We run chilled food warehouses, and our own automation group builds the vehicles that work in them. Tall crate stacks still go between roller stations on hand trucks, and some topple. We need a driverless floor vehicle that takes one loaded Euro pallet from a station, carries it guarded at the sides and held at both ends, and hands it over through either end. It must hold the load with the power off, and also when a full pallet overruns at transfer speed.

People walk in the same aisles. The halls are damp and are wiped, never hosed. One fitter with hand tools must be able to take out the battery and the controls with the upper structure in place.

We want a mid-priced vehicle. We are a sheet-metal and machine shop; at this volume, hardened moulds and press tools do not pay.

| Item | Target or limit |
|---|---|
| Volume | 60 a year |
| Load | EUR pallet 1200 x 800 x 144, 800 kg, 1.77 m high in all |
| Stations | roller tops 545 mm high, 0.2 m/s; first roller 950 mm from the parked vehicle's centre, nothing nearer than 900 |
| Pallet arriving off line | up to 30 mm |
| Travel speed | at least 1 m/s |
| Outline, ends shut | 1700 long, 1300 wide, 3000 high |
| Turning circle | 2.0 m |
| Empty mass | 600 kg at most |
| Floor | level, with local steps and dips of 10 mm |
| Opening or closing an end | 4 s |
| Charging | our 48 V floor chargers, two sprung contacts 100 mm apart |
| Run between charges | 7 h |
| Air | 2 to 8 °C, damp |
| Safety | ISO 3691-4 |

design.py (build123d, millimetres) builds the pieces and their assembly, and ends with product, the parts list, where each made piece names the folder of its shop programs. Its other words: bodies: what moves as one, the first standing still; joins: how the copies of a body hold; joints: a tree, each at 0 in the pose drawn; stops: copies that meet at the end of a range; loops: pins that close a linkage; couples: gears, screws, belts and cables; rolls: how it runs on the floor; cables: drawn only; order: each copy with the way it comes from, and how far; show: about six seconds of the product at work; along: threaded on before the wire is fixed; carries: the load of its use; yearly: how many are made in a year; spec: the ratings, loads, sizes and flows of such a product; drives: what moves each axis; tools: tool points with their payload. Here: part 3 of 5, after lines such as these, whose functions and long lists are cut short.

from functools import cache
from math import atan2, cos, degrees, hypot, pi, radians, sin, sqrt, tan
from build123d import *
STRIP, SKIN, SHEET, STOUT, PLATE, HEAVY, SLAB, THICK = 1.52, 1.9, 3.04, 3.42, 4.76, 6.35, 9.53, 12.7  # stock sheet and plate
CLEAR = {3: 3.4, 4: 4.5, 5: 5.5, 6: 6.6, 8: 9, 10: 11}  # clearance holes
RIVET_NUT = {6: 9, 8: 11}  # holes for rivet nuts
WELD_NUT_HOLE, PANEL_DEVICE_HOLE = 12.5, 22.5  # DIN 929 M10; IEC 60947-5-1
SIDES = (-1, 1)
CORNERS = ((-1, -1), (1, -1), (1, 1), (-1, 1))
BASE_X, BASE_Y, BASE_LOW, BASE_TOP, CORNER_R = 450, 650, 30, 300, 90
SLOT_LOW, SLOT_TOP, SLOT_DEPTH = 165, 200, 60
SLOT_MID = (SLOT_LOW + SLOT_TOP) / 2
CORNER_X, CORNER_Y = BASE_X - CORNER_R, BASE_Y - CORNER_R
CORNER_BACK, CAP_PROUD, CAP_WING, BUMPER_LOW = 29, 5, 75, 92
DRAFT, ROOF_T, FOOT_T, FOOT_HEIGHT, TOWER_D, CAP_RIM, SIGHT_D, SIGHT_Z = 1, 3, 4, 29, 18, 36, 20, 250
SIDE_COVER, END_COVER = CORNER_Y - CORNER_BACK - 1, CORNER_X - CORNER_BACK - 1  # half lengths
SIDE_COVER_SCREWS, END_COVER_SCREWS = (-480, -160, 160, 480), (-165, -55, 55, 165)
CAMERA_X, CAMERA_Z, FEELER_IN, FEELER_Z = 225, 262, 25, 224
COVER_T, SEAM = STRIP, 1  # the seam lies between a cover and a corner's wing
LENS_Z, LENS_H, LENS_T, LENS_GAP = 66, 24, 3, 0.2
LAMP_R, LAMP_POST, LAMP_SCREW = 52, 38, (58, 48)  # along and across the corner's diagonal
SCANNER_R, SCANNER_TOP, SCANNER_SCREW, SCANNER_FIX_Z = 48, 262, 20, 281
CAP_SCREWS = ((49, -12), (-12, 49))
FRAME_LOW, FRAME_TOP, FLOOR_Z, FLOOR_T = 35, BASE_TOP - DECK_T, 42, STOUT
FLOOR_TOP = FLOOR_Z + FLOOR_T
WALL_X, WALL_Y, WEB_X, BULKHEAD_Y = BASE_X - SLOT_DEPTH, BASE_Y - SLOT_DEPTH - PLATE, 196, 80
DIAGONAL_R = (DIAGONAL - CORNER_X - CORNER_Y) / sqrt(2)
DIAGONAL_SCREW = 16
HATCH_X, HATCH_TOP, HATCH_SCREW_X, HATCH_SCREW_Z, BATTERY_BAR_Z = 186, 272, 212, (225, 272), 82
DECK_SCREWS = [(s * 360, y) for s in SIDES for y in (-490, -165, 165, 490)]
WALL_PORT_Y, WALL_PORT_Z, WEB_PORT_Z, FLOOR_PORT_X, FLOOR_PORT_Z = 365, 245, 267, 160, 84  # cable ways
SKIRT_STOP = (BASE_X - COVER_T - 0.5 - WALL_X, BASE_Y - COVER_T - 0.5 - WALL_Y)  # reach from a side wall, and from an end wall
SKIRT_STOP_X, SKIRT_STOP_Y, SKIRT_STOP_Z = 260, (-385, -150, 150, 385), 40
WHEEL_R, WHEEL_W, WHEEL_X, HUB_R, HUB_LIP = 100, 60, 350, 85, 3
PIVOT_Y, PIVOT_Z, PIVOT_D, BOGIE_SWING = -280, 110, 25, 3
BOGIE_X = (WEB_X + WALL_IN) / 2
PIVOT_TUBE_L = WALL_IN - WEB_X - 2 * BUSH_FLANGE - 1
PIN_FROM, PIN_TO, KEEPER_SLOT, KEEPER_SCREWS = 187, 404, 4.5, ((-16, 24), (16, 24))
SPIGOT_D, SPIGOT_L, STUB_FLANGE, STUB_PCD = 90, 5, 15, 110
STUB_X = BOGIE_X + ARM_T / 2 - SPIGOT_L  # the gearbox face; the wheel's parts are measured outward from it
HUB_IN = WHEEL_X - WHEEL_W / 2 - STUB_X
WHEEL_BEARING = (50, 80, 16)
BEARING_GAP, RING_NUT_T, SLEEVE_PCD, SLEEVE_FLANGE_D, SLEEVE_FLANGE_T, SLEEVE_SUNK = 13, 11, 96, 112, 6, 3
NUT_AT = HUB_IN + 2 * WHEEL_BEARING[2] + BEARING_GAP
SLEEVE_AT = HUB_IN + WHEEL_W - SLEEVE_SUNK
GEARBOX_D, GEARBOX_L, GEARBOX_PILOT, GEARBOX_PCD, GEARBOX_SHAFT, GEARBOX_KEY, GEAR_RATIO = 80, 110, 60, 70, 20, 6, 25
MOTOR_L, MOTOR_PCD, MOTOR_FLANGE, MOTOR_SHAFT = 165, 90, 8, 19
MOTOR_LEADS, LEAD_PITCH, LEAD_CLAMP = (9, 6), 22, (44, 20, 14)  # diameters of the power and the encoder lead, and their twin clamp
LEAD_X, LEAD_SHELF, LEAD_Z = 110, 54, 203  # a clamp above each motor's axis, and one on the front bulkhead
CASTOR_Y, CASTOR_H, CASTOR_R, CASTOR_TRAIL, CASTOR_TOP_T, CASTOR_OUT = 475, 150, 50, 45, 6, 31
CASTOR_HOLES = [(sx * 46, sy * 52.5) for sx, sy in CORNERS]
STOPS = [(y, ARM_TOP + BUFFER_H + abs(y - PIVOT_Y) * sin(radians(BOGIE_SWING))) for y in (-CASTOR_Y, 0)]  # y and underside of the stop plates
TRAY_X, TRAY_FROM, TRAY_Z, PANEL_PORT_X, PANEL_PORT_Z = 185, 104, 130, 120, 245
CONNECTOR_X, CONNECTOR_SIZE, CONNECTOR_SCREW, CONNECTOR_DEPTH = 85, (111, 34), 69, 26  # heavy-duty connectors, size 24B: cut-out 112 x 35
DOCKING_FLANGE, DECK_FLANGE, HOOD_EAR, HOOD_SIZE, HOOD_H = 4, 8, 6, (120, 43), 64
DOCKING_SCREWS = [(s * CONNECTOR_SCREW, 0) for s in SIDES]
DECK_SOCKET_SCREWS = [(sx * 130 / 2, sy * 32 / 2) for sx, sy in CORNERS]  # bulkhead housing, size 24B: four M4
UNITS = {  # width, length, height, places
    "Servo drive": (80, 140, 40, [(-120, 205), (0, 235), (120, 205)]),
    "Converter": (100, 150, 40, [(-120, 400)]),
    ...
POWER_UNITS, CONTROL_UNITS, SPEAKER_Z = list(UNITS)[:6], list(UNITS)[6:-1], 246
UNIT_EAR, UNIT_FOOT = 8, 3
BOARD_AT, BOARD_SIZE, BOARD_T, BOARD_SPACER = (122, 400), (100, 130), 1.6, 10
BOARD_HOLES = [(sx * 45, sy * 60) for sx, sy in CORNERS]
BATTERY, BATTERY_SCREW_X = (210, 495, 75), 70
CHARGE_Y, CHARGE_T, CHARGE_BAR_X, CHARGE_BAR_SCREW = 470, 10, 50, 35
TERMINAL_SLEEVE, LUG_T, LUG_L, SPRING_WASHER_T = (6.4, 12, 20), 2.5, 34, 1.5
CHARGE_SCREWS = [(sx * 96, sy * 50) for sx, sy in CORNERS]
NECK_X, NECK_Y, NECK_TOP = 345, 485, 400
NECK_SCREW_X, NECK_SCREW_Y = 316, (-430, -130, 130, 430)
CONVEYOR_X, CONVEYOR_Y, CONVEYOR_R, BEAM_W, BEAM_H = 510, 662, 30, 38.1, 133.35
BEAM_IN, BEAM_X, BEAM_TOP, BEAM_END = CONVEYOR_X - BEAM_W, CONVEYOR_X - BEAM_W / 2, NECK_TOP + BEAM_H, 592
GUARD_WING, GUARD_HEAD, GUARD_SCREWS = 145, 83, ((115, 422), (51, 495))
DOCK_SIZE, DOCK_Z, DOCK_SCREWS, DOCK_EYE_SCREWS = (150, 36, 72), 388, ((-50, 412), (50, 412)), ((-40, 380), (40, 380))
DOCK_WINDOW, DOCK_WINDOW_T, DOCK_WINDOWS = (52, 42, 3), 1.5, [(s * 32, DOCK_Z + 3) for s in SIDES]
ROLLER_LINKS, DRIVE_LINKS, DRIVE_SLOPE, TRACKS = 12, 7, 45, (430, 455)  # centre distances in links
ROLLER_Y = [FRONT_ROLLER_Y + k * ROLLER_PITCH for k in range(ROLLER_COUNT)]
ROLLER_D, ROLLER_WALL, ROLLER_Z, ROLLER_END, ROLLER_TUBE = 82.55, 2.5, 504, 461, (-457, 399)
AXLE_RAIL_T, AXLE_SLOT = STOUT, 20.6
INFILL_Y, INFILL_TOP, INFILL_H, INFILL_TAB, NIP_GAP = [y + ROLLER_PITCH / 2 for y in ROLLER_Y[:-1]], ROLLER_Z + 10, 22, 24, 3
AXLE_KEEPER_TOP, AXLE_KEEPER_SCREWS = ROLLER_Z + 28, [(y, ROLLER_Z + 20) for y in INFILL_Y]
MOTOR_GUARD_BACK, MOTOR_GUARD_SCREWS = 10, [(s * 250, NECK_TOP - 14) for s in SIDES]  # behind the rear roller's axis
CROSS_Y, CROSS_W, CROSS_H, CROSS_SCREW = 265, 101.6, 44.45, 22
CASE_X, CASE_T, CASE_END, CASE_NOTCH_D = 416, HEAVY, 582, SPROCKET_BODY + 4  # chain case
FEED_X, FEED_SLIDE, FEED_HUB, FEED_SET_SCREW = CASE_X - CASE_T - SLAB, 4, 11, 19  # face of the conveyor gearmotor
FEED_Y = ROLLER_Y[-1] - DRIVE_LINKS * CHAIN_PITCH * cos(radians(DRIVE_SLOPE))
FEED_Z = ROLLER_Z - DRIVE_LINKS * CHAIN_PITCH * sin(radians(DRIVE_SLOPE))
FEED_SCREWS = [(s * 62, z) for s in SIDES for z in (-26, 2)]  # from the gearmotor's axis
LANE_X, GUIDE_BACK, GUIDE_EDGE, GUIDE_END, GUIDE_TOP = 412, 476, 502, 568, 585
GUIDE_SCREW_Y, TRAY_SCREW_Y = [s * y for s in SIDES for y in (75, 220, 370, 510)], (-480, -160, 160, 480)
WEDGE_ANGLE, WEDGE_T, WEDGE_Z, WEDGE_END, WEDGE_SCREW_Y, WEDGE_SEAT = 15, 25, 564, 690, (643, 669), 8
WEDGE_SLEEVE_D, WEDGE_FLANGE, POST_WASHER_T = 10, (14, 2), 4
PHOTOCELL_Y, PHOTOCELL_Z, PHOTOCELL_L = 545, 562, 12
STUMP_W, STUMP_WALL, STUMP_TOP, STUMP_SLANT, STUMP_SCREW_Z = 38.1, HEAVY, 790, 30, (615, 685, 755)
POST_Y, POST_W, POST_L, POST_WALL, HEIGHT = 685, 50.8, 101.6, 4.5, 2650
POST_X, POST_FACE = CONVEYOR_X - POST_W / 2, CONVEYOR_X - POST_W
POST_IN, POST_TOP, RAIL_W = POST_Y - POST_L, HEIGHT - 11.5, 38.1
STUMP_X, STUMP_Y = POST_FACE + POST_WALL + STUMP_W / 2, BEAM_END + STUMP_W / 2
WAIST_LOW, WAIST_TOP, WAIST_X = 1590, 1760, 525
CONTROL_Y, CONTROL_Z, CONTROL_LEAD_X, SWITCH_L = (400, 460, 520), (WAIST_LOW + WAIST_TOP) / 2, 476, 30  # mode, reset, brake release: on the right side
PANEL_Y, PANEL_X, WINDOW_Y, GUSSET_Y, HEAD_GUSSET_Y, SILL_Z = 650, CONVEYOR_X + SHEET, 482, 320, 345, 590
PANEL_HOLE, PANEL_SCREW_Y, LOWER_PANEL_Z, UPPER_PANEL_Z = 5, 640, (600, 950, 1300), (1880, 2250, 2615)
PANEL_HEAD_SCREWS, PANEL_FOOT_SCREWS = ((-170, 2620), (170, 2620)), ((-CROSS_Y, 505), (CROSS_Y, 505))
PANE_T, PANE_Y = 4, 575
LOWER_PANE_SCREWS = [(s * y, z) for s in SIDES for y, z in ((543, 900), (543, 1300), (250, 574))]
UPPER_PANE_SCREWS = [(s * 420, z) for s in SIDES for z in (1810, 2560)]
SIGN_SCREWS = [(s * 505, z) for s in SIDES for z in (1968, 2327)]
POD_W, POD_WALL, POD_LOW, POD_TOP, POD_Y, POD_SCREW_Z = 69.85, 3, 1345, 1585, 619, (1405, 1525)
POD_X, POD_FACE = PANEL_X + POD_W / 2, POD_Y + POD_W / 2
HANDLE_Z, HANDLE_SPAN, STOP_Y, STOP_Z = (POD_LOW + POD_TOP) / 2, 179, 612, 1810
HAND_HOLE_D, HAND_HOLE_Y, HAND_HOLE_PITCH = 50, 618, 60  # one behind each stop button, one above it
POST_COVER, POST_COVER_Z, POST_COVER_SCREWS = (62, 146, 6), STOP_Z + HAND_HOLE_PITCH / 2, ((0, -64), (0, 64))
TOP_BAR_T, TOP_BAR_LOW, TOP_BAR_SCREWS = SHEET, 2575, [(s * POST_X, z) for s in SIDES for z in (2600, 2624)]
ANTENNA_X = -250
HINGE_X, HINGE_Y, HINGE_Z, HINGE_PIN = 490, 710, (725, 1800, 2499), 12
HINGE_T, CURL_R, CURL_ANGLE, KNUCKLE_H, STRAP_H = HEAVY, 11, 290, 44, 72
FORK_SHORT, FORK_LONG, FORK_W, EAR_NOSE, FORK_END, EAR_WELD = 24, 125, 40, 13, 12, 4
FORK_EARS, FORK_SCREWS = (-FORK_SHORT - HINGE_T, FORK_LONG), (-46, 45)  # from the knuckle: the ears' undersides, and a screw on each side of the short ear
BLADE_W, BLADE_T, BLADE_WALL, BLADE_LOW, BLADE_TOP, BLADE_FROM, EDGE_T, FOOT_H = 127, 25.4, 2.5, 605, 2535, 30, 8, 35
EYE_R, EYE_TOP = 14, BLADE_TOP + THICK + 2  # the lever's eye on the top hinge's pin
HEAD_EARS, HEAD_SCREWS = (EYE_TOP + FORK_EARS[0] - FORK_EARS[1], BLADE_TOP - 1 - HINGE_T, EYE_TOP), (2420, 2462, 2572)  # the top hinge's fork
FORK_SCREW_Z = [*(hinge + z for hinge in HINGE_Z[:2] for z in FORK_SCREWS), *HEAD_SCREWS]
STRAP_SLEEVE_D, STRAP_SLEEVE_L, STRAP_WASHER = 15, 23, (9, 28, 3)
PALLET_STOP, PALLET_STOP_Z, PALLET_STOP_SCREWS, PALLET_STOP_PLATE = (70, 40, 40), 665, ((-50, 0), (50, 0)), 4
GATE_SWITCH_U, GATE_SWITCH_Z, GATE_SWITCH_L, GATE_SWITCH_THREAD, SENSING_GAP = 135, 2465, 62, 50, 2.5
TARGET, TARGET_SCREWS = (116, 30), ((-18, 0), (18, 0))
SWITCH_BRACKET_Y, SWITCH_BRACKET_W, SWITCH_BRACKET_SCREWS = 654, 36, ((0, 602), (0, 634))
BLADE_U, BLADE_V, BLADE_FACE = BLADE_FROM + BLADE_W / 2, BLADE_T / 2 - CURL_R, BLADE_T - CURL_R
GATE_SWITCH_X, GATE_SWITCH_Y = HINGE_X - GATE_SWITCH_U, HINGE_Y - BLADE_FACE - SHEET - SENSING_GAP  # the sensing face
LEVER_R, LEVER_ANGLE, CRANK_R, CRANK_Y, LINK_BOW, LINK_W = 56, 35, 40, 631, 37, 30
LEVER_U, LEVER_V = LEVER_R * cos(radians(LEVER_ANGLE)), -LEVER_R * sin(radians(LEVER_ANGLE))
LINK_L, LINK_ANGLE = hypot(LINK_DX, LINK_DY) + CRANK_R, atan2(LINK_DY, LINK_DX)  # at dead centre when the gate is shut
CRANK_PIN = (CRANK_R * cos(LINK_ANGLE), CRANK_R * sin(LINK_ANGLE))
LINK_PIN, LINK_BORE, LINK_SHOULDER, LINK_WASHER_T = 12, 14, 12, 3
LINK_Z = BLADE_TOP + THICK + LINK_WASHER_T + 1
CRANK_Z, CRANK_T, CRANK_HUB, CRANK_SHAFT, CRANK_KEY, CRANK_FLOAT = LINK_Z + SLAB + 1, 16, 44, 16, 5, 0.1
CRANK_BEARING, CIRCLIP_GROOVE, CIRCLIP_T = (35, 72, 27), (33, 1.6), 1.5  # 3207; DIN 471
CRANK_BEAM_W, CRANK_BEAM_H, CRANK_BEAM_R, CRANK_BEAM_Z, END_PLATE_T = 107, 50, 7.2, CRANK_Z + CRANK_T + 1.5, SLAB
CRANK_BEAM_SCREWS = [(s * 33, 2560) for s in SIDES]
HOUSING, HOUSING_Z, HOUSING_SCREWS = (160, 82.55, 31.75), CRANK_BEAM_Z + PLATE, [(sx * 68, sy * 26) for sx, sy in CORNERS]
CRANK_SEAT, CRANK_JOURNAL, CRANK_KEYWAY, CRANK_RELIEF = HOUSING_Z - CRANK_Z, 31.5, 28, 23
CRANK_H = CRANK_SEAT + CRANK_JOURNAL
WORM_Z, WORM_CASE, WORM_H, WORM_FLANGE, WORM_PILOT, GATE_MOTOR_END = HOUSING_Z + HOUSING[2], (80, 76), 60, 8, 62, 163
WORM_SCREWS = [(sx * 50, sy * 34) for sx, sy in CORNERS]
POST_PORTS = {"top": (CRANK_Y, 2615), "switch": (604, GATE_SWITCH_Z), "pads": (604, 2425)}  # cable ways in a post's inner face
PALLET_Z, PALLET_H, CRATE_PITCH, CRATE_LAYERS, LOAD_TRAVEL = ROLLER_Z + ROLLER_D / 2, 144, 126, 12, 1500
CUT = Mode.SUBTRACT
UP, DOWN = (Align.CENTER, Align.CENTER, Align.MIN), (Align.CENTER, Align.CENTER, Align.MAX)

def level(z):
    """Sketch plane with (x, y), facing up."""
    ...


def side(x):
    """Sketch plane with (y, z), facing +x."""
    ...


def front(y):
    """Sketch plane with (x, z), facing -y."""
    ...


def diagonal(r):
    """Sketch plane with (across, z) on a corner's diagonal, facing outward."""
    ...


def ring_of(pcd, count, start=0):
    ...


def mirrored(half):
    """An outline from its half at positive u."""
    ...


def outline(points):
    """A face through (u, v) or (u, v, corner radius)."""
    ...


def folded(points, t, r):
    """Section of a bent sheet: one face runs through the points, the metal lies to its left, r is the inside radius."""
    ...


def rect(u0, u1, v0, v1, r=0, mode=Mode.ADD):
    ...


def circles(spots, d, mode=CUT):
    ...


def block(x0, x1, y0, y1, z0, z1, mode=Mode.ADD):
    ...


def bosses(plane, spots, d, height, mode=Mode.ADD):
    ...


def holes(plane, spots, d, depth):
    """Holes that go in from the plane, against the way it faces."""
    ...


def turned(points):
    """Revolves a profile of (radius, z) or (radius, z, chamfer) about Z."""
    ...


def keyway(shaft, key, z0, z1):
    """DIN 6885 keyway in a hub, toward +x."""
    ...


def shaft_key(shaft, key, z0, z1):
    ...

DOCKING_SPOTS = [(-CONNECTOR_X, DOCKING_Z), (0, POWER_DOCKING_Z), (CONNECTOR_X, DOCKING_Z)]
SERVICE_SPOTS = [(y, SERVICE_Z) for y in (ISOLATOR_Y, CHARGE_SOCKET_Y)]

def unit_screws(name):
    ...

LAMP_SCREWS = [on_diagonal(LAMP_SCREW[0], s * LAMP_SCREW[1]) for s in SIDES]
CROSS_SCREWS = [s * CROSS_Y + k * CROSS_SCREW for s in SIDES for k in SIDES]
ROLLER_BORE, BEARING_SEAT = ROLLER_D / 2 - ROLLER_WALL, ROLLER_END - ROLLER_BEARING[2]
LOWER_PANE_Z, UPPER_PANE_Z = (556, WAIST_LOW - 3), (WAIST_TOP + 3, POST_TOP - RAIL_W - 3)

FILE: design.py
@cache
def make_hinge_strap():
    end = BLADE_FROM + BLADE_W + EDGE_T
    with BuildPart() as strap:
        with BuildSketch(front(-CURL_R)):
            add(outline([(0, -KNUCKLE_H / 2), (20, -KNUCKLE_H / 2, 4), (30, -STRAP_H / 2, 4), (end, -STRAP_H / 2, 6), (end, STRAP_H / 2, 6), (30, STRAP_H / 2, 4), (20, KNUCKLE_H / 2, 4), (0, KNUCKLE_H / 2)]))
            circles([(BLADE_U, 0)], CLEAR[8])
        extrude(amount=HINGE_T)
        with BuildSketch(side(0)):
            rect(-CURL_R - HINGE_T, -CURL_R, -KNUCKLE_H / 2, KNUCKLE_H / 2)
        revolve(axis=-Axis.Z, revolution_arc=CURL_ANGLE)
    return strap.part


@cache
def make_hinge_bush():
    low, top = -FORK_SHORT, KNUCKLE_H / 2
    with BuildPart() as bush:
        turned([(HINGE_PIN / 2, low, 0.4), (13, low, 1.2), (13, -top), (CURL_R - 0.1, -top), (CURL_R - 0.1, top, 0.8), (HINGE_PIN / 2, top, 0.4)])
    return bush.part


@cache
def make_hinge_fork():
    """The back of a fork, flat about its middle: x is u, y the height above the knuckle. The ears are welded on."""
    with BuildPart() as fork:
        with BuildSketch():
            rect(-FORK_W / 2, FORK_W / 2, FORK_SCREWS[0] - FORK_END, FORK_EARS[1] + HINGE_T + EAR_WELD, 3)
            circles([(0, z) for z in FORK_SCREWS], CLEAR[8])
        extrude(amount=HINGE_T / 2, both=True)
    return fork.part


@cache
def make_head_fork():
    """The back of the top fork: x is u, y the height. Above the blade it is as wide as the post, against the link's pull."""
    low, top, wide = HEAD_EARS[0] - EAR_WELD, HEAD_SCREWS[-1] + FORK_END, HINGE_X - POST_FACE - 1
    with BuildPart() as fork:
        with BuildSketch():
            add(outline([(-FORK_W / 2, low, 3), (FORK_W / 2, low, 3), (FORK_W / 2, BLADE_TOP + 2, 3), (wide, BLADE_TOP + 2, 3), (wide, top, 3), (-FORK_W / 2, top, 3)]))
            circles([(0, z) for z in HEAD_SCREWS], CLEAR[8])
        extrude(amount=HINGE_T / 2, both=True)
    return fork.part


@cache
def make_fork_ear():
    """About the pin; the fork's back lies at +y."""
    back = HINGE_Y - POST_Y - HINGE_T
    with BuildPart() as ear:
        with BuildSketch():
            add(outline(mirrored([(FORK_W / 2, back), (FORK_W / 2, back - 8, 10), (10, -EAR_NOSE, EAR_NOSE)])))
            Circle(HINGE_PIN / 2, mode=CUT)
        extrude(amount=HINGE_T)
    return ear.part


PIN_GRIP = FORK_SHORT + FORK_LONG + 2 * HINGE_T + 0.3


@cache
def make_hinge_pin():
    r = HINGE_PIN / 2 - 0.05
    with BuildPart() as pin:
        turned([(0, 4), (9, 4, 0.8), (9, 0), (r, 0), (r, -PIN_GRIP), (4.5, -PIN_GRIP), (4.5, -PIN_GRIP - 1.15), (r, -PIN_GRIP - 1.15), (r, -PIN_GRIP - 5, 1), (0, -PIN_GRIP - 5)])
    return pin.part


@cache
def make_crank():
    """Its journal runs in a bearing of its own. The gearmotor's shaft floats in the keyed bore, and takes torque alone."""
    bore, journal, groove, step = CRANK_SHAFT / 2 + CRANK_FLOAT, CRANK_BEARING[0] / 2 + 0.005, CRANK_SEAT + CRANK_BEARING[2], CRANK_H - CRANK_KEYWAY
    root, width = CIRCLIP_GROOVE[0] / 2, CIRCLIP_GROOVE[1]
    with BuildPart() as crank:
        turned([(CRANK_RELIEF / 2, 0, 0.5), (CRANK_R + 10, 0, 0.5), (CRANK_R + 10, CRANK_T, 0.5), (CRANK_HUB / 2, CRANK_T), (CRANK_HUB / 2, CRANK_SEAT, 0.5), (journal, CRANK_SEAT),
                (journal, groove), (root, groove), (root, groove + width), (journal, groove + width), (journal, CRANK_H, 0.5), (bore, CRANK_H, 0.5), (bore, step), (CRANK_RELIEF / 2, step)])
        keyway(CRANK_SHAFT, CRANK_KEY, step, CRANK_H)
        holes(level(CRANK_T), [(s * CRANK_PIN[0], -CRANK_PIN[1]) for s in SIDES], 10, CRANK_T)
    return crank.part


@cache
def make_crank_housing():
    """Shuts the bearing's outer ring in between its shoulder and the beam's floor, and centres the gearmotor on its top."""
    length, width, height = HOUSING
    with BuildPart() as housing:
        Box(length, width, height, align=UP)
        holes(level(height), [(0, 0)], WORM_PILOT, height)
        bosses(level(0), [(0, 0)], CRANK_BEARING[1], CRANK_BEARING[2], CUT)
        mouths = housing.edges().filter_by(GeomType.CIRCLE).sort_by(Axis.Z)
        chamfer([mouths[0], mouths[-1]], 0.5)
        for d, depth in ((8, 19), (6.8, 22)):
            bosses(level(0), HOUSING_SCREWS, d, depth, CUT)
        for d, depth in ((5, 14), (4.2, 17)):
            holes(level(height), WORM_SCREWS, d, depth)
    return housing.part


@cache
def make_crank_beam():
    """Carries the crank's bearing from post to post. It is open upward, so its shear centre lies under its floor, by the links: their pull hardly twists it."""
    end, section = POST_FACE - END_PLATE_T, mirrored([(-CRANK_BEAM_W / 2, CRANK_BEAM_Z + CRANK_BEAM_H), (-CRANK_BEAM_W / 2, CRANK_BEAM_Z)])
    with BuildPart() as beam:
        extrude(side(0) * folded(section, PLATE, CRANK_BEAM_R), end, both=True)
        holes(level(HOUSING_Z), [(0, 0)], WORM_PILOT, PLATE)
        holes(level(HOUSING_Z), HOUSING_SCREWS, CLEAR[8], PLATE)
        holes(level(HOUSING_Z), [(s * GATE_SWITCH_X, y - CRANK_Y) for s in SIDES for _, y in SWITCH_BRACKET_SCREWS], CLEAR[5], PLATE)
        holes(level(HOUSING_Z), [(s * (end - 20), 0) for s in SIDES], 8, PLATE)  # drains, clear of the load
    return beam.part


@cache
def make_beam_end():
    """Welded across the crank beam's end; it lies on the post at x = 0, under the cable way."""
    with BuildPart() as end:
        with BuildSketch(side(0)):
            rect(-CRANK_BEAM_W / 2, CRANK_BEAM_W / 2, CRANK_BEAM_SCREWS[0][1] - 15, HOUSING_Z + 16, 3)
            circles(CRANK_BEAM_SCREWS, CLEAR[8])
        extrude(amount=-END_PLATE_T)
    return end.part


@cache
def make_gate_link():
    """Bowed, so that the two links pass each other's pin. A full pallet that runs into its stops pulls it with 6 kN, at 240 MPa."""
    inner, outer, eyes = LINK_BOW, LINK_BOW + LINK_W, [(0, 0), (LINK_L, 0)]
    with BuildPart() as link:
        with BuildSketch():
            add(outline([(-14, 0), (-11, inner, 30), (25, outer, 30), (135, outer, 150), (LINK_L, 12), (LINK_L, -12), (125, inner, 100), (36, inner, 14), (19, inner - 17, 14), (14, 0)]))
            circles(eyes, LINK_W, Mode.ADD)
            circles(eyes, LINK_BORE)
        extrude(amount=SLAB)
    return link.part


@cache
def make_link_bush():
    r = LINK_BORE / 2 + 0.02  # pressed into the link
    with BuildPart() as bush:
        turned([(LINK_PIN / 2, 0), (10, 0), (10, 1), (r, 1), (r, 11, 0.3), (LINK_PIN / 2, 11)])
    return bush.part


@cache
def make_shoulder_screw():
    """The shoulder's foot at z = 0."""
    r = LINK_PIN / 2 - 0.02
    with BuildPart() as screw:
        turned([(0, -16), (5, -16, 0.6), (5, 0), (r, 0), (r, LINK_SHOULDER), (9, LINK_SHOULDER), (9, LINK_SHOULDER + 8, 0.5), (0, LINK_SHOULDER + 8)])
        extrude(level(LINK_SHOULDER + 8) * hexagon(6), -5, mode=CUT)
    return screw.part


@cache
def make_gate_motor():
    """Worm gearmotor that stands on its output flange at z = 0."""
    with BuildPart() as motor:
        with BuildSketch():
            RectangleRounded(116, 82, 6)
            circles(WORM_SCREWS, CLEAR[5])
        extrude(amount=WORM_FLANGE)
        with BuildSketch():
            RectangleRounded(*WORM_CASE, 10)
        extrude(amount=WORM_H)
        turned([(26, 0), (26, -3), (WORM_PILOT / 2 - 0.02, -3, 0.5), (WORM_PILOT / 2 - 0.02, 0)])
        bosses(side(38), [(0, WORM_H / 2)], 54, GATE_MOTOR_END - 38)
        bosses(level(0), [(0, 0)], 20, 20, CUT)
        bosses(level(20), [(0, 0)], 44, 20, CUT)
    return motor.part


@cache
def make_gate_shaft():
    r = CRANK_SHAFT / 2 - 0.005
    with BuildPart() as shaft:
        turned([(0, -25), (r, -25, 0.5), (r, 0), (9.95, 0), (9.95, 20.1), (21.9, 20.1), (21.9, 39.9), (0, 39.9)])
        shaft_key(CRANK_SHAFT, CRANK_KEY, -23, -3)
    return shaft.part


# ---------------------------------------------------------------- the load
@cache
def make_pallet():
    """EN 13698-1."""
    with BuildPart() as pallet:
        for x, w in ((-350, 100), (0, 145), (350, 100)):
            block(x - w / 2, x + w / 2, -600, 600, 0, 22)
            for y in (-527.5, 0, 527.5):
                block(x - w / 2, x + w / 2, y - 72.5, y + 72.5, 22, 100)
        for y in (-527.5, 0, 527.5):
            block(-400, 400, y - 72.5, y + 72.5, 100, 122)
        for x, w in ((-327.5, 145), (-164, 100), (0, 145), (164, 100), (327.5, 145)):
            block(x - w / 2, x + w / 2, -600, 600, 122, PALLET_H)
    return pallet.part

@cache
def make_crate(vented):
    """Euro container; the next one stands on its rim."""
    height = CRATE_PITCH if vented else 112
    with BuildPart() as crate:
        with BuildSketch():
            RectangleRounded(386, 590, 10)
        extrude(amount=height)
        for z, h in ((0, 6), (height - 10, 10)):
            with BuildSketch(level(z)):
                RectangleRounded(396, 598, 14)
            extrude(amount=h)
        block(-189, 189, -291, 291, 4, height, CUT)
        if vented:
            with BuildSketch(front(0)):
                rect(-56, 56, 85, 109)
                for s in SIDES:
                    for x in (80, 102, 124):
                        rect(s * x - 7, s * x + 7, 86, 106)
                    for x, z in ((x, z) for x in (13, 39, 72, 98, 124) for z in (18, 52)):
                        rect(s * x - 7, s * x + 7, z, z + 22)
            extrude(amount=300, both=True, mode=CUT)
            with BuildSketch(side(0)):
                with Locations((0, 62)), GridLocations(60, 34, 8, 3):
                    Rectangle(44, 20)
            extrude(amount=200, both=True, mode=CUT)
    return crate.part


# ---------------------------------------------------------------- fasteners
def hexagon(flats):
    with BuildSketch() as sketch:
        RegularPolygon(flats / 2, 6, major_radius=False)
    return sketch.sketch


@cache
def make_screw(name):
    """A screw by its name: the face that bears on the work lies at z = 0."""
    kind, size = name.split()
    d, length = map(float, size.lstrip("M").split("x"))
    r, key = d / 2, {3: 2.5, 4: 3, 5: 4, 6: 5, 8: 6, 10: 8}.get(d)
    shank = [(0, -length), (r, -length, min(0.12 * d, 0.6))]
    with BuildPart() as screw:
        if kind == "ISO4762":
            head = {3: 5.5, 4: 7, 5: 8.5, 6: 10, 8: 13, 10: 16}[d] / 2
            turned([*shank, (r, 0), (head, 0), (head, d, 0.1 * d), (0, d)])
            extrude(level(d) * hexagon(key), -0.55 * d, mode=CUT)
        elif kind == "ISO7380":
            head, high = {4: 7.6, 5: 9.5, 6: 10.5, 8: 14}[d] / 2, 0.55 * d
            turned([*shank, (r, 0), (head, 0), (head, 0.15 * high), (0.9 * head, 0.4 * high), (0.7 * head, 0.75 * high), (0.42 * head, high), (0, high)])
            extrude(level(high) * hexagon(max(key - 1, 2.5)), -0.3 * d, mode=CUT)
        elif kind == "ISO10642":
            turned([*shank, (r, -0.62 * d), (1.12 * d, 0), (0, 0)])
            extrude(hexagon(key - 1), -0.4 * d, mode=CUT)
        elif kind == "ISO4026":
            turned([*shank, (r, 0), (0, 0)])
            extrude(hexagon(r), -0.4 * d, mode=CUT)
        else:  # pan head with a cross recess
            turned([(0, -length), (0.1 * d, -length), (r, 0.8 * d - length), (r, 0), (0.95 * d, 0), (0.95 * d, 0.8 * d, 0.3 * d), (0, 0.8 * d)])
            with Locations((0, 0, 0.8 * d)), PolarLocations(0, 2, angular_range=180):
                Box(d, 0.2 * d, 0.4 * d, align=DOWN, mode=CUT)
    return screw.part


@cache
def make_nut(d, flats, height, flange=0):
    with BuildPart() as nut:
        extrude(hexagon(flats), height)
        if flange:
            bosses(level(0), [(0, 0)], flange, 1)
        holes(level(height), [(0, 0)], d, height)
    return nut.part


@cache
def make_weld_nut():
    """DIN 929 M10: its collar centres it in the plate."""
    with BuildPart() as nut:
        extrude(hexagon(17), 8)
        bosses(level(-1.15), [(0, 0)], WELD_NUT_HOLE - 0.15, 1.15)
        holes(level(8), [(0, 0)], 10, 10)
    return nut.part


@cache
def make_rivet_nut(d):
    # Flush head at z = 0. The bulge that setting raises behind the wall is not drawn
    with BuildPart() as nut:
        turned([(d / 2, 0), (RIVET_NUT[d] / 2 + 0.04, 0), (RIVET_NUT[d] / 2 + 0.04, -2 * d, 0.5), (d / 2, -2 * d)])
    return nut.part


@cache
def make_grommet(bore, hole, wall):
    r = hole / 2
    with BuildPart() as grommet:
        turned([(bore / 2, 2.5, 0.5), (r + 2, 2.5, 1), (r + 2, 0), (r, 0), (r, -wall), (r + 0.8, -wall), (r + 0.8, -wall - 2.5, 1), (bore / 2, -wall - 2.5, 0.5)])
    return grommet.part


@cache
def make_port_grommet(width, height, r):
    """Edge trim round a cable way in the chassis, whose face lies at z = 0."""
    with BuildPart() as trim:
        for z, t, proud in ((0, 1.5, 3), (-PLATE, PLATE, 0), (-PLATE - 1.5, 1.5, 0.8)):
            with BuildSketch(level(z)):
                RectangleRounded(width + 2 * proud, height + 2 * proud, r + proud)
                RectangleRounded(width - 3, height - 3, r - 1.5, mode=CUT)
            extrude(amount=t)
    return trim.part


@cache
def make_washer(bore, outside, t):
    with BuildPart() as washer:
        turned([(bore / 2, 0), (outside / 2, 0), (outside / 2, t), (bore / 2, t)])
    return washer.part


@cache
def make_insert():
    with BuildPart() as insert:
        turned([(2.5, 0), (3, 0), (3, -8), (2.5, -8)])
    return insert.part


@cache
def make_clip():
    """DIN 6799 for a groove of 9; it opens toward +x."""
    with BuildPart() as clip:
        with BuildSketch():
            Circle(9.25)
            Circle(4.5, mode=CUT)
            add(outline(mirrored([(3.8, 0), (3.8, 3), (5.5, 10)])), rotation=-90, mode=CUT)
        extrude(amount=1.1)
    return clip.part


@cache
def make_circlip():
    """DIN 471 for a shaft of 35; it opens toward +x."""
    with BuildPart() as clip:
        with BuildSketch():
            circles([(-0.8, 0)], 39.2, Mode.ADD)
            rect(14, 22, -7, 7, 2)
            circles([(0, 0)], CIRCLIP_GROOVE[0])
            circles([(19, s * 4) for s in SIDES], 2.5)
            rect(0, 25, -1, 1, mode=CUT)
        extrude(amount=CIRCLIP_T)
    return clip.part


# ---------------------------------------------------------------- places. Pairs go left, right or front, rear; corners as in CORNERS.
def facing(point, way, x_dir=None):
    return Plane(point, x_dir=x_dir, z_dir=way).location


def outward(s, x, y, z):
    """On the side s, with z pointing out of the vehicle and y up."""
    return facing((s * x, y, z), (s, 0, 0), (0, s, 0))


def on(plane, spots):
    return [plane.location * Pos(*p) for p in spots]


def each(frames, places):
    return [frame * place for frame in frames for place in places]


def rear(y, spots):
    """Spots (x, z) on a face that looks to +y."""
    return [facing((x, y, z), (0, 1, 0), (1, 0, 0)) for x, z in spots]


def along_x(x, y, z):
    return facing((x, y, z), (1, 0, 0), (0, 1, 0))


def hinge_frame(sx, sy, z):
    return facing((sx * HINGE_X, sy * HINGE_Y, z), (0, 0, sx * sy), (-sx, 0, 0))


def fork_frame(sx, sy, z):
    """In the middle of a fork's back, with x along the shut blade and y up."""
    return facing((sx * HINGE_X, sy * (POST_Y + HINGE_T / 2), z), (0, sx, 0), (-sx, 0, 0))


def on_hinge(heights):
    """Places on the four hinge lines, with y toward the post."""
    return [Pos(sx * HINGE_X, sy * HINGE_Y, z) * Rot(0, 0, 90 + 90 * sy) for sx, sy in CORNERS for z in heights]


def crank_pin(sx, sy):
    return -sx * CRANK_PIN[0], sy * (CRANK_Y - CRANK_PIN[1])


def lever_pin(sx, sy):
    return sx * (HINGE_X - LEVER_U), sy * (HINGE_Y - LEVER_V)


FLIP = Rot(180, 0, 0)
HALVES = [Rot(0, 0, 180), Rot(0, 0, 0)]
FRONT_END, REAR_END = HALVES[:1], HALVES[1:]
QUARTERS = [Rot(0, 0, a) for a in (180, 270, 0, 90)]
BASE_CORNERS = [Pos(sx * CORNER_X, sy * CORNER_Y) * turn for (sx, sy), turn in zip(CORNERS, QUARTERS)]
DECK_CORNERS = [Pos(sx * CONVEYOR_X, sy * CONVEYOR_Y) * turn for (sx, sy), turn in zip(CORNERS, QUARTERS)]
DIAGONALS = each(BASE_CORNERS, [Rot(0, 0, 45)])
SIDE_COVERS = each(HALVES, [Pos(WALL_X, 0) * Rot(0, 0, -90)])
END_COVERS = each(HALVES, [Pos(0, BASE_Y - SLOT_DEPTH)])
AXLES = [outward(s, STUB_X, 0, WHEEL_R) for s in SIDES]
MOTORS = each(AXLES, [Pos(0, 0, -GEARBOX_L)])
LEAD_CLAMPS = [place for s in SIDES for place in (  # on the motor, on the bulkhead
    facing((s * LEAD_X, -LEAD_PITCH / 2, WHEEL_R + LEAD_SHELF), (0, 0, 1), (0, 1, 0)), facing((s * LEAD_X, -BULKHEAD_Y, LEAD_Z), (0, 1, 0), (0, 0, 1)))]
KEEPERS = [outward(s, WALL_X, PIVOT_Y, PIVOT_Z) for s in SIDES]
CASTORS = [Pos(sx * BOGIE_X, sy * CASTOR_Y) for sx, sy in CORNERS]
CHARGER = facing((0, -CHARGE_Y, FLOOR_Z), (0, 0, -1), (1, 0, 0))
CHARGE_STUDS = [(sx * CHARGE_BAR_X, sy * CHARGE_BAR_SCREW) for sx, sy in CORNERS]
CHARGE_TERMINALS = [CHARGER * Pos(s * CHARGE_BAR_X, 0, CHARGE_T) * FLIP * Rot(0, 0, 90 - 90 * s) for s in SIDES]
DOCKING_SOCKETS = each(HALVES, rear(BULKHEAD_Y + PLATE, DOCKING_SPOTS))
DOCKING_PLUGS = each(HALVES, on(front(TRAY_FROM), DOCKING_SPOTS))
DECK_SOCKETS = each(HALVES, [Pos(CONNECTOR_X, 0, BASE_TOP)])
SPEAKER = FRONT_END[0] * facing((0, WALL_Y + PLATE, SPEAKER_Z), (0, 1, 0), (0, 0, 1))
BOARD_POSTS = [(BOARD_AT[0] + x, BOARD_AT[1] + y) for x, y in BOARD_HOLES]
LIGHT_BOARDS = each(BASE_CORNERS, [diagonal(LAMP_R - BOARD_T).location * Pos(0, LENS_Z)])
FEELERS = [cover * place for covers, half in ((SIDE_COVERS, SIDE_COVER), (END_COVERS, END_COVER)) for cover in covers
           for place in rear(SLOT_DEPTH, [(s * (half - FEELER_IN), FEELER_Z) for s in SIDES])]
CAMERAS = each(END_COVERS, rear(SLOT_DEPTH, [(s * CAMERA_X, CAMERA_Z) for s in SIDES]))
SERVICE_POINTS = on(side(WALL_X), SERVICE_SPOTS)
CONTROLS = on(side(WAIST_X), [(y, CONTROL_Z) for y in CONTROL_Y])
PHOTOCELLS = [outward(1, SHEET - GUIDE_BACK, s * PHOTOCELL_Y, PHOTOCELL_Z) for s in SIDES]
ROLLERS = [along_x(0, y, ROLLER_Z) for y in ROLLER_Y]
ROLLER_ENDS = each(ROLLERS, [FLIP, Pos()])
FEED = along_x(FEED_X, FEED_Y, FEED_Z)
DOCKS = each(HALVES, [Pos(0, CONVEYOR_Y)])
POST_MID = (POST_X, POST_Y - POST_L / 2)
POST_SCREWS = [outward(-sx, -POST_FACE, sy * STUMP_Y, z) for sx, sy in CORNERS for z in STUMP_SCREW_Z]
WEDGE_NUTS = [outward(-sx, -POST_FACE, sy * y, WEDGE_Z) for sx, sy in CORNERS for y in WEDGE_SCREW_Y]
POST_COVERS = [outward(-sx, -POST_FACE, sy * HAND_HOLE_Y, POST_COVER_Z) for sx, sy in CORNERS]
BEAM_NUTS = [outward(-sx, -POST_FACE, sy * CRANK_Y + y, z) for sx, sy in CORNERS for y, z in CRANK_BEAM_SCREWS]
SWITCH_BRACKETS = [Pos(sx * GATE_SWITCH_X, 0) * HALVES[sy > 0] for sx, sy in CORNERS]
ANTENNAS = each(HALVES, [Pos(ANTENNA_X, CRANK_Y, HEIGHT)])
STOP_BUTTONS = each(HALVES, on(side(PANEL_X), [(s * STOP_Y, STOP_Z) for s in SIDES]))
HANDLES = [facing((sx * POD_X, sy * POD_FACE, HANDLE_Z), (0, sy, 0), (1, 0, 0)) for sx, sy in CORNERS]
BLADES = [Pos(sx * (HINGE_X - BLADE_U), sy * (HINGE_Y - BLADE_V)) * Rot(0, 0, 90 + 90 * sy) for sx, sy in CORNERS]
PALLET_STOPS = each(BLADES, rear(BLADE_T / 2, [(0, PALLET_STOP_Z)]))
TARGETS = each(BLADES, rear(BLADE_T / 2, [(0, GATE_SWITCH_Z)]))
STRAPS = [hinge_frame(sx, sy, z) for sx, sy in CORNERS for z in HINGE_Z]
BUSHES = [facing((sx * HINGE_X, sy * HINGE_Y, z), (0, 0, up), (-sy * up, 0, 0)) for sx, sy in CORNERS for z, up in zip(HINGE_Z, (1, 1, -1))]
PINS = each(on_hinge([*(z + FORK_LONG for z in HINGE_Z[:2]), EYE_TOP]), [Pos(0, 0, HINGE_T) * Rot(0, 0, 90)])
HOUSINGS = each(HALVES, [Pos(0, CRANK_Y, HOUSING_Z)])
WORMS = each(HALVES, [Pos(0, CRANK_Y, WORM_Z)])
CRANKS = each(HALVES, [Pos(0, CRANK_Y, CRANK_Z)])
LINK_EYES = [place for c in CORNERS for place in (Pos(*crank_pin(*c), CRANK_Z) * FLIP, Pos(*lever_pin(*c), LINK_Z - 1))]
PANE_SCREWS = LOWER_PANE_SCREWS + UPPER_PANE_SCREWS
STACKS = [(sx * 200, sy * 300) for sx, sy in CORNERS]

AT = {
    "Left wall": [Pos(-WALL_X, 0)],
    "Right wall": [Pos(WALL_X, 0)],
    "Web": [Pos(s * (WEB_X - PLATE / 2), 0) for s in SIDES],
    "Bulkhead": each(HALVES, [Pos(0, BULKHEAD_Y)]),
    "Floor": each(HALVES, [Pos(0, 0, FLOOR_Z)]),
    "End wall": each(HALVES, [Pos(0, WALL_Y)]),
    "Stop plate": [Pos(s * BOGIE_X, y, z + SLAB / 2) for s in SIDES for y, z in STOPS],
    "Castor plate": [Pos(s * BOGIE_X, CASTOR_Y, CASTOR_H + SLAB / 2) * Rot(0, 90 - 90 * s, 0) for s in SIDES],
    "Skirt stop": each(HALVES, on(level(SKIRT_STOP_Z), [*((WALL_X, y - SKIRT_STOP[1] / 2) for y in SKIRT_STOP_Y), *((s * SKIRT_STOP_X - SKIRT_STOP[0] / 2, WALL_Y) for s in SIDES)])),
    "Wall nut": [Pos(s * NECK_SCREW_X, y, FRAME_TOP - PLATE) * FLIP for s in SIDES for y in NECK_SCREW_Y],
    "Buffer": [Pos(s * BOGIE_X, y, z) * FLIP for s in SIDES for y, z in STOPS],
    "Top deck": [Pos(0, 0, BASE_TOP)],
    "Deck screw": on(level(BASE_TOP), DECK_SCREWS),
    "Deck socket": DECK_SOCKETS,
    "Deck socket screw": each(DECK_SOCKETS, on(level(DECK_FLANGE), DECK_SOCKET_SCREWS)),
    "Deck hood": each(DECK_SOCKETS, [Pos(0, 0, DECK_FLANGE)]),
    "Hood screw": each(DECK_SOCKETS, on(level(DECK_FLANGE + HOOD_EAR), DOCKING_SCREWS)),
    "Bogie arm": [along_x(s * BOGIE_X, 0, WHEEL_R) for s in SIDES],
    "Castor pad": each(CASTORS[:2], [Pos(0, 0, CASTOR_H)]),
    "Pivot tube": [along_x(s * BOGIE_X, PIVOT_Y, PIVOT_Z) for s in SIDES],
    "Pivot bush": [outward(k, k * s * BOGIE_X + PIVOT_TUBE_L / 2, PIVOT_Y, PIVOT_Z) for s in SIDES for k in SIDES],
    "Pivot pin": [outward(s, PIN_FROM, PIVOT_Y, PIVOT_Z) for s in SIDES],
    "Keeper": KEEPERS,
    "Keeper screw": each(KEEPERS, on(level(PLATE), KEEPER_SCREWS)),
    "Stub axle": AXLES,
    "Stub screw": each(AXLES, on(level(STUB_FLANGE), ring_of(STUB_PCD, 6))),
    "Gearbox": AXLES,
    "Gearbox output": AXLES,
    "Gearbox input": AXLES,
    "Gearbox screw": each(AXLES, on(level(STUB_FLANGE), ring_of(GEARBOX_PCD, 4, 45))),
    "Drive motor": MOTORS,
    "Motor rotor": MOTORS,
    "Motor screw": each(MOTORS, [Pos(x, y, -MOTOR_FLANGE - SHEET * (y > 0)) * FLIP for x, y in ring_of(MOTOR_PCD, 4, 45)]),
    "Lead bracket": MOTORS,
    "Lead clamp": LEAD_CLAMPS,
    "Lead clamp screw": each(LEAD_CLAMPS, [Pos(0, 0, LEAD_CLAMP[2])]),
    "Wheel hub": each(AXLES, [Pos(0, 0, HUB_IN)]),
    "Tyre": each(AXLES, [Pos(0, 0, HUB_IN)]),
    "Wheel bearing inner": each(AXLES, [Pos(0, 0, HUB_IN), Pos(0, 0, NUT_AT - WHEEL_BEARING[2])]),
    "Wheel bearing outer": each(AXLES, [Pos(0, 0, HUB_IN), Pos(0, 0, NUT_AT - WHEEL_BEARING[2])]),
    "Bearing spacer": each(AXLES, [Pos(0, 0, HUB_IN + WHEEL_BEARING[2])]),
    "Ring nut": each(AXLES, [Pos(0, 0, NUT_AT)]),
    "Drive sleeve": AXLES,
    "Sleeve screw": each(AXLES, on(level(SLEEVE_AT + SLEEVE_FLANGE_T), ring_of(SLEEVE_PCD, 6))),
    "Castor top": CASTORS,
    "Castor fork": CASTORS,
    "Castor wheel": each(CASTORS, [outward(s, 0, CASTOR_TRAIL, CASTOR_R) for s in SIDES]),
    "Castor screw": each(CASTORS, [Pos(x, y, CASTOR_H - CASTOR_TOP_T) * FLIP for x, y in CASTOR_HOLES]),
    "Charging block": [CHARGER],
    "Block screw": each([CHARGER], on(level(CHARGE_T), CHARGE_SCREWS)),
    "Charging bar": each([CHARGER], [Pos(s * CHARGE_BAR_X, 0, CHARGE_T) for s in SIDES]),
    "Bar screw": each([CHARGER], on(level(CHARGE_T + HEAVY), CHARGE_STUDS)),
    "Bar nut": each([CHARGER * FLIP], on(level(0), CHARGE_STUDS)),
    "Terminal screw": each(CHARGE_TERMINALS, [Pos(0, 0, -HEAVY) * FLIP]),
    "Terminal sleeve": CHARGE_TERMINALS,
    "Cable lug": each(CHARGE_TERMINALS, [Pos(0, 0, TERMINAL_SLEEVE[2])]),
    "Spring washer": each(CHARGE_TERMINALS, [Pos(0, 0, TERMINAL_SLEEVE[2] + LUG_T)]),
    "Terminal nut": each(CHARGE_TERMINALS, [Pos(0, 0, TERMINAL_SLEEVE[2] + LUG_T + SPRING_WASHER_T)]),
    "Wall grommet": [outward(sx, WALL_X, sy * WALL_PORT_Y, WALL_PORT_Z) for sx, sy in CORNERS],
    "Web grommet": [outward(s, WEB_X, 0, WEB_PORT_Z) for s in SIDES],
    "Bulkhead grommet": each(HALVES, rear(BULKHEAD_Y + PLATE, [(s * FLOOR_PORT_X, FLOOR_PORT_Z) for s in SIDES])),
    "Docking socket": DOCKING_SOCKETS,
    "Socket screw": each(DOCKING_SOCKETS, on(level(DOCKING_FLANGE), DOCKING_SCREWS)),
    "Docking plug": DOCKING_PLUGS,
    "Plug screw": each(DOCKING_PLUGS, on(level(DOCKING_FLANGE), DOCKING_SCREWS)),
    "Loudspeaker": [SPEAKER],
    "Speaker screw": each([SPEAKER], on(level(UNIT_FOOT), unit_screws("Loudspeaker"))),
    "Control drawer": FRONT_END,
    "Power drawer": REAR_END,
    "Drawer screw": each(HALVES, rear(WALL_Y + PLATE, [(s * HATCH_SCREW_X, z) for s in SIDES for z in HATCH_SCREW_Z])),
    **{name: each(end, on(level(TRAY_Z), UNITS[name][3])) for end, names in ((FRONT_END, CONTROL_UNITS), (REAR_END, POWER_UNITS)) for name in names},
    "Control unit screw": each(FRONT_END, on(level(TRAY_Z + UNIT_FOOT), [p for name in CONTROL_UNITS for p in unit_screws(name)])),
    "Power unit screw": each(REAR_END, on(level(TRAY_Z + UNIT_FOOT), [p for name in POWER_UNITS for p in unit_screws(name)])),
    "Board spacer": each(HALVES, on(level(TRAY_Z), BOARD_POSTS)),
    "Signal board": each(FRONT_END, on(level(TRAY_Z + BOARD_SPACER), [BOARD_AT])),
    "Power board": each(REAR_END, on(level(TRAY_Z + BOARD_SPACER), [BOARD_AT])),
    "Board screw": each(HALVES, on(level(TRAY_Z + BOARD_SPACER + BOARD_T), BOARD_POSTS)),
    "Isolator": SERVICE_POINTS[:1],
    "Charge socket": SERVICE_POINTS[1:],
    "Mode switch": CONTROLS[:1],
    "Reset button": CONTROLS[1:2],
    "Brake release switch": CONTROLS[2:],
    "Switch nut": each(SERVICE_POINTS, [Pos(0, 0, -PLATE) * FLIP]),
    "Control nut": each(CONTROLS, [Pos(0, 0, -SHEET) * FLIP]),
    "Battery": [Pos(0, WALL_Y, FLOOR_TOP)],
    "Battery bar": rear(WALL_Y, [(0, BATTERY_BAR_Z)]),
    "Battery screw": rear(WALL_Y + PLATE, [(s * BATTERY_SCREW_X, BATTERY_BAR_Z) for s in SIDES]),
    "Battery bar screw": rear(WALL_Y + PLATE, [(s * HATCH_SCREW_X, BATTERY_BAR_Z) for s in SIDES]),
    "Side cover": SIDE_COVERS[:1],
    "Service cover": SIDE_COVERS[1:],
    "Side skirt": SIDE_COVERS,
    "Side strip": SIDE_COVERS,
    "End cover": END_COVERS,
    "End skirt": END_COVERS,
    "End strip": END_COVERS,
    "Cover screw": [*each(SIDE_COVERS, rear(2 * COVER_T + STRIP, [(x, SLOT_MID) for x in SIDE_COVER_SCREWS])), *each(END_COVERS, rear(2 * COVER_T + STRIP, [(x, SLOT_MID) for x in END_COVER_SCREWS]))],
    "Proximity sensor": FEELERS,
    "Photocell": PHOTOCELLS,
    "Sensor nut": each(FEELERS, [Pos(0, 0, -COVER_T) * FLIP]) + each(PHOTOCELLS, [Pos(0, 0, -SHEET) * FLIP]),
    "Camera": CAMERAS,
    "Camera nut": each(CAMERAS, [Pos(0, 0, -COVER_T) * FLIP]),
    "Corner bumper": BASE_CORNERS,
    "Bumper screw": each(BASE_CORNERS, on(diagonal(DIAGONAL_R + FOOT_T - 0.12), [(s * DIAGONAL_SCREW, SLOT_MID) for s in SIDES])),
    "Lamp housing": BASE_CORNERS,
    "Lamp screw": each(BASE_CORNERS, on(level(BUMPER_LOW + ROOF_T), LAMP_SCREWS)),
    "White lens": each(BASE_CORNERS[:2], [Pos(0, 0, LENS_Z)]),
    "Red lens": each(BASE_CORNERS[2:], [Pos(0, 0, LENS_Z)]),
    "Light board": LIGHT_BOARDS,
    "Light board screw": each(LIGHT_BOARDS, [Pos(s * LAMP_POST, 0) * FLIP for s in SIDES]),
    "Scanner bracket": DIAGONALS,
    "Bracket screw": each(DIAGONALS, on(side(DIAGONAL_R + SHEET), [(s * DIAGONAL_SCREW, SCANNER_FIX_Z) for s in SIDES])),
    "Scanner": each(DIAGONALS[1::2], [Pos(SCANNER_R, 0, SCANNER_TOP)]),
    "Scanner blank": each(DIAGONALS[::2], [Pos(SCANNER_R, 0, SCANNER_TOP)]),
    "Blank insert": each(DIAGONALS[::2], on(level(SCANNER_TOP), [(SCANNER_R, s * SCANNER_SCREW) for s in SIDES])),
    "Scanner screw": each(DIAGONALS, on(level(SCANNER_TOP + SHEET), [(SCANNER_R, s * SCANNER_SCREW) for s in SIDES])),
    "Corner cap": BASE_CORNERS,
    "Cap screw": each(BASE_CORNERS, on(level(BASE_TOP + ROOF_T), CAP_SCREWS)),
    "Adapter rail": each(HALVES, [Pos(NECK_X, 0, BASE_TOP)]),
    "Adapter end": each(HALVES, [Pos(0, NECK_Y, BASE_TOP)]),
    "Rail nut": [Pos(s * NECK_SCREW_X, y, NECK_TOP - PLATE) * FLIP for s in SIDES for y in CROSS_SCREWS],
    "Adapter screw": on(level(BASE_TOP + PLATE), [(s * NECK_SCREW_X, y) for s in SIDES for y in NECK_SCREW_Y]),
    "Side beam": each(HALVES, [Pos(BEAM_X, 0)]),
    "Axle rail": [Pos(-BEAM_IN - AXLE_RAIL_T, 0), Pos(BEAM_IN, 0)],
    "Cross beam": [Pos(0, s * CROSS_Y, NECK_TOP) for s in SIDES],
    "Cross beam screw": on(level(NECK_TOP + PLATE), [(s * NECK_SCREW_X, y) for s in SIDES for y in CROSS_SCREWS]),
    "Apron": DOCKS,
    "Post stump": [Pos(sx * STUMP_X, sy * STUMP_Y) * Rot(0, 0, 90 - 90 * sx) for sx, sy in CORNERS],
    "Corner guard": DECK_CORNERS,
    "Guard screw": each(DECK_CORNERS, [*on(side(PLATE), [(-u, z) for u, z in GUARD_SCREWS]), *rear(PLATE, [(-u, z) for u, z in GUARD_SCREWS])]),
    "Dock cradle": DOCKS,
    "Cradle screw": each(DOCKS, rear(4, DOCK_SCREWS)),
    "Dock transceiver": DOCKS,
    "Dock window": each(DOCKS, rear(DOCK_SIZE[1], DOCK_WINDOWS)),
    "Transceiver screw": each(DOCKS, on(front(0), DOCK_EYE_SCREWS)),
    "Guide": HALVES[:1],
    "Chain cover": HALVES[1:],
    "Guide screw": each(HALVES, on(level(BEAM_TOP + SHEET), [(BEAM_X, y) for y in GUIDE_SCREW_Y])),
    "Entry wedge": [facing((sx * POST_FACE, 0, WEDGE_Z), (0, 0, sx * sy), (sx, 0, 0)) for sx, sy in CORNERS],
    "Wedge rivet nut": WEDGE_NUTS,
    "Wedge sleeve": WEDGE_NUTS,
    "Wedge screw": each(WEDGE_NUTS, [Pos(0, 0, WEDGE_SEAT + WEDGE_FLANGE[1])]),
    "Chain wall": [Pos(CASE_X, 0)],
    "Chain end": [Pos(0, s * (CASE_END - PLATE / 2)) for s in SIDES],
    "Chain tray": each(HALVES, [Pos(0, 0, NECK_TOP)]),
    "Tray screw": each(HALVES, [Pos(BEAM_X, y, NECK_TOP - SKIN) * FLIP for y in TRAY_SCREW_Y]),
    "Infill": [Pos(0, y) for y in INFILL_Y],
    "Infill screw": [outward(-s, SKIN - x, y, z) for s, x in zip(SIDES, (BEAM_IN - SKIN, LANE_X)) for y, z in AXLE_KEEPER_SCREWS],  # on the left they hold the axle keeper too
    "Motor guard": REAR_END,
    "Motor guard screw": rear(NECK_Y + SKIN, MOTOR_GUARD_SCREWS),
    "Roller tube": ROLLERS,
    "Roller hub": each(ROLLER_ENDS[::2], [Pos(0, 0, ROLLER_END)]),
    "Sprocket head": each(ROLLER_ENDS[1::2], [Pos(0, 0, ROLLER_END)]),
    "Roller axle": ROLLERS,
    "Roller bearing inner": each(ROLLER_ENDS, [Pos(0, 0, BEARING_SEAT)]),
    "Roller bearing outer": each(ROLLER_ENDS, [Pos(0, 0, BEARING_SEAT)]),
    "Roller spacer": each(ROLLER_ENDS, [Pos(0, 0, ROLLER_END)]),
    "Axle keeper": [Pos(SKIN - BEAM_IN, 0), Pos(BEAM_IN, 0)],
    "Axle keeper screw": [outward(-1, SKIN - BEAM_IN, y, z) for y, z in AXLE_KEEPER_SCREWS],
    "Roller chain": [along_x(TRACKS[k % 2], y, ROLLER_Z) for k, y in enumerate(ROLLER_Y[:-1])],
    "Drive chain": [along_x(TRACKS[0], FEED_Y, FEED_Z) * Rot(0, 0, DRIVE_SLOPE)],
    "Motor plate": [FEED],
    "Plate washer": each([FEED], [Pos(*p) * FLIP for p in FEED_SCREWS]),
    "Plate screw": each([FEED], [Pos(*p, -1.6) * FLIP for p in FEED_SCREWS]),
    "Feed motor": [FEED],
    "Feed shaft": [FEED],
    "Feed motor screw": each([FEED], on(level(SLAB), ring_of(GEARBOX_PCD, 4, 45))),
    "Feed sprocket": [FEED],
    "Sprocket set screw": each([FEED], on(front(-GEARBOX_SHAFT / 2 - 10), [(0, FEED_SET_SCREW)])),
    "Right post": each(HALVES, [Pos(*POST_MID)]),
    "Left post": each(HALVES, [Pos(POST_MID[0], -POST_MID[1]) * HALVES[0]]),
    "Post rivet nut": [facing((sx * x, sy * POST_Y, z), (0, sy, 0), (1, 0, 0)) for sx, sy in CORNERS for x, z in (*((HINGE_X, z) for z in FORK_SCREW_Z), *TOP_BAR_SCREWS[2:])],
    "Grommet": [*(outward(-sx, -POST_FACE, sy * y, z) for sx, sy in CORNERS for y, z in POST_PORTS.values()), *on(front(POST_IN), [(CONTROL_LEAD_X, CONTROL_Z)])],
    "Post washer": POST_SCREWS,
    "Post screw": each(POST_SCREWS, [Pos(0, 0, POST_WASHER_T)]),
    "Post cover": POST_COVERS,
    "Post cover screw": each(POST_COVERS, on(level(SKIN), POST_COVER_SCREWS)),
    "Switch bracket": SWITCH_BRACKETS,
    "Switch bracket screw": each(SWITCH_BRACKETS, on(level(HOUSING_Z), SWITCH_BRACKET_SCREWS)),
    "Switch bracket nut": each(SWITCH_BRACKETS, [Pos(x, y, CRANK_BEAM_Z - SHEET) * FLIP for x, y in SWITCH_BRACKET_SCREWS]),
    "Gate switch": each(SWITCH_BRACKETS, rear(GATE_SWITCH_Y, [(0, GATE_SWITCH_Z)])),

    "Gate switch nut": each(SWITCH_BRACKETS, rear(SWITCH_BRACKET_Y, [(0, GATE_SWITCH_Z)]) + on(front(SWITCH_BRACKET_Y - SHEET), [(0, GATE_SWITCH_Z)])),
    "Switch target": TARGETS,
    "Target rivet nut": each(TARGETS, on(level(0), TARGET_SCREWS)),
    "Target screw": each(TARGETS, on(level(SHEET), TARGET_SCREWS)),
    "Top rail": each(HALVES, [Pos(CONVEYOR_X - RAIL_W / 2, 0, POST_TOP - RAIL_W / 2)]),
    "Waist rail": each(HALVES[:1], [Pos(WAIST_X, 0, WAIST_LOW)]),
    "Control rail": [Pos(WAIST_X, 0, WAIST_LOW)],
    "Lower panel": each(HALVES, [Pos(CONVEYOR_X, 0)]),
    "Upper panel": each(HALVES, [Pos(CONVEYOR_X, 0)]),
    "Panel screw": each(HALVES, on(side(PANEL_X), [*((s * PANEL_SCREW_Y, z) for s in SIDES for z in LOWER_PANEL_Z + UPPER_PANEL_Z), *PANEL_HEAD_SCREWS])),
    "Panel foot screw": each(HALVES, on(side(PANEL_X), PANEL_FOOT_SCREWS)),
    "Lower pane": each(HALVES, [along_x(CONVEYOR_X, 0, LOWER_PANE_Z[0])]),
    "Upper pane": each(HALVES, [along_x(CONVEYOR_X, 0, UPPER_PANE_Z[0])]),
    "Sign": each(HALVES, [Pos(PANEL_X, 0)]),
    "Pane screw": each(HALVES, on(side(PANEL_X), PANE_SCREWS) + on(side(PANEL_X + SKIN), SIGN_SCREWS)),
    "Pane nut": each(HALVES, [outward(-1, PANE_T - CONVEYOR_X, y, z) for y, z in PANE_SCREWS + SIGN_SCREWS]),
    "Pod": [facing((sx * POD_X, sy * POD_Y, HANDLE_Z), (0, 0, sx * sy), (sx, 0, 0)) for sx, sy in CORNERS],
    "Pod rivet nut": [place for (sx, sy), handle in zip(CORNERS, HANDLES) for place in (*(outward(-sx, -PANEL_X, sy * POD_Y, z) for z in POD_SCREW_Z), *(handle * Pos(0, s * HANDLE_SPAN / 2) for s in SIDES))],
    "Pod screw": [outward(-sx, POST_WALL - CONVEYOR_X, sy * POD_Y, z) for sx, sy in CORNERS for z in POD_SCREW_Z],
    "Pod plug": [Pos(sx * POD_X, sy * POD_Y) * end for sx, sy in CORNERS for end in (Pos(0, 0, POD_LOW) * FLIP, Pos(0, 0, POD_TOP))],
    "Handle": HANDLES,
    "Handle screw": each(HANDLES, on(level(8), [(0, s * HANDLE_SPAN / 2) for s in SIDES])),
    "Stop button": STOP_BUTTONS,
    "Stop mushroom": STOP_BUTTONS,
    "Stop nut": each(STOP_BUTTONS, [Pos(0, 0, -SHEET) * FLIP]),
    "Top bar": each(HALVES, [Pos(0, POST_Y)]),
    "Top bar screw": each(HALVES, rear(POST_Y + TOP_BAR_T, TOP_BAR_SCREWS)),
    "Antenna": ANTENNAS,
    "Antenna nut": each(ANTENNAS, [Pos(0, 0, -TOP_BAR_T) * FLIP]),
    "Gate blade": BLADES,
    "Gate edge": each(BLADES, [Pos(s * BLADE_W / 2, 0, (BLADE_LOW + BLADE_TOP) / 2) * Rot(0, 90 - 90 * s, 0) for s in SIDES]),
    "Gate pad": each(BLADES, [Pos(0, BLADE_T / 2)]),
    "Foot pad": each(BLADES, [Pos(0, BLADE_T / 2)]),
    "Stop pad": each(PALLET_STOPS, [Pos(0, 0, PALLET_STOP[2])]),
    "Gate foot": each(BLADES, [Pos(0, 0, BLADE_LOW)]),
    "Pallet stop": PALLET_STOPS,
    "Blade rivet nut": each(PALLET_STOPS, on(level(0), PALLET_STOP_SCREWS)),
    "Pallet stop screw": each(PALLET_STOPS, on(level(PALLET_STOP_PLATE), PALLET_STOP_SCREWS)),
    "Gate lever": [hinge_frame(sx, sy, BLADE_TOP + THICK / 2) for sx, sy in CORNERS],
    "Hinge strap": STRAPS,
    "Strap bolt": each(STRAPS, on(front(-CURL_R - HINGE_T), [(BLADE_U, 0)])),
    "Strap sleeve": each(STRAPS, rear(BLADE_WALL - CURL_R, [(BLADE_U, 0)])),
    "Strap washer": each(STRAPS, rear(BLADE_WALL + STRAP_SLEEVE_L - CURL_R, [(BLADE_U, 0)])),
    "Strap nut": each(STRAPS, rear(BLADE_WALL + STRAP_SLEEVE_L + STRAP_WASHER[2] - CURL_R, [(BLADE_U, 0)])),
    "Hinge bush": BUSHES,
    "Lever bush": each(on_hinge([EYE_TOP - 1]), [FLIP]),
    "Hinge fork": [fork_frame(sx, sy, z) for sx, sy in CORNERS for z in HINGE_Z[:2]],
    "Head fork": [fork_frame(sx, sy, 0) for sx, sy in CORNERS],
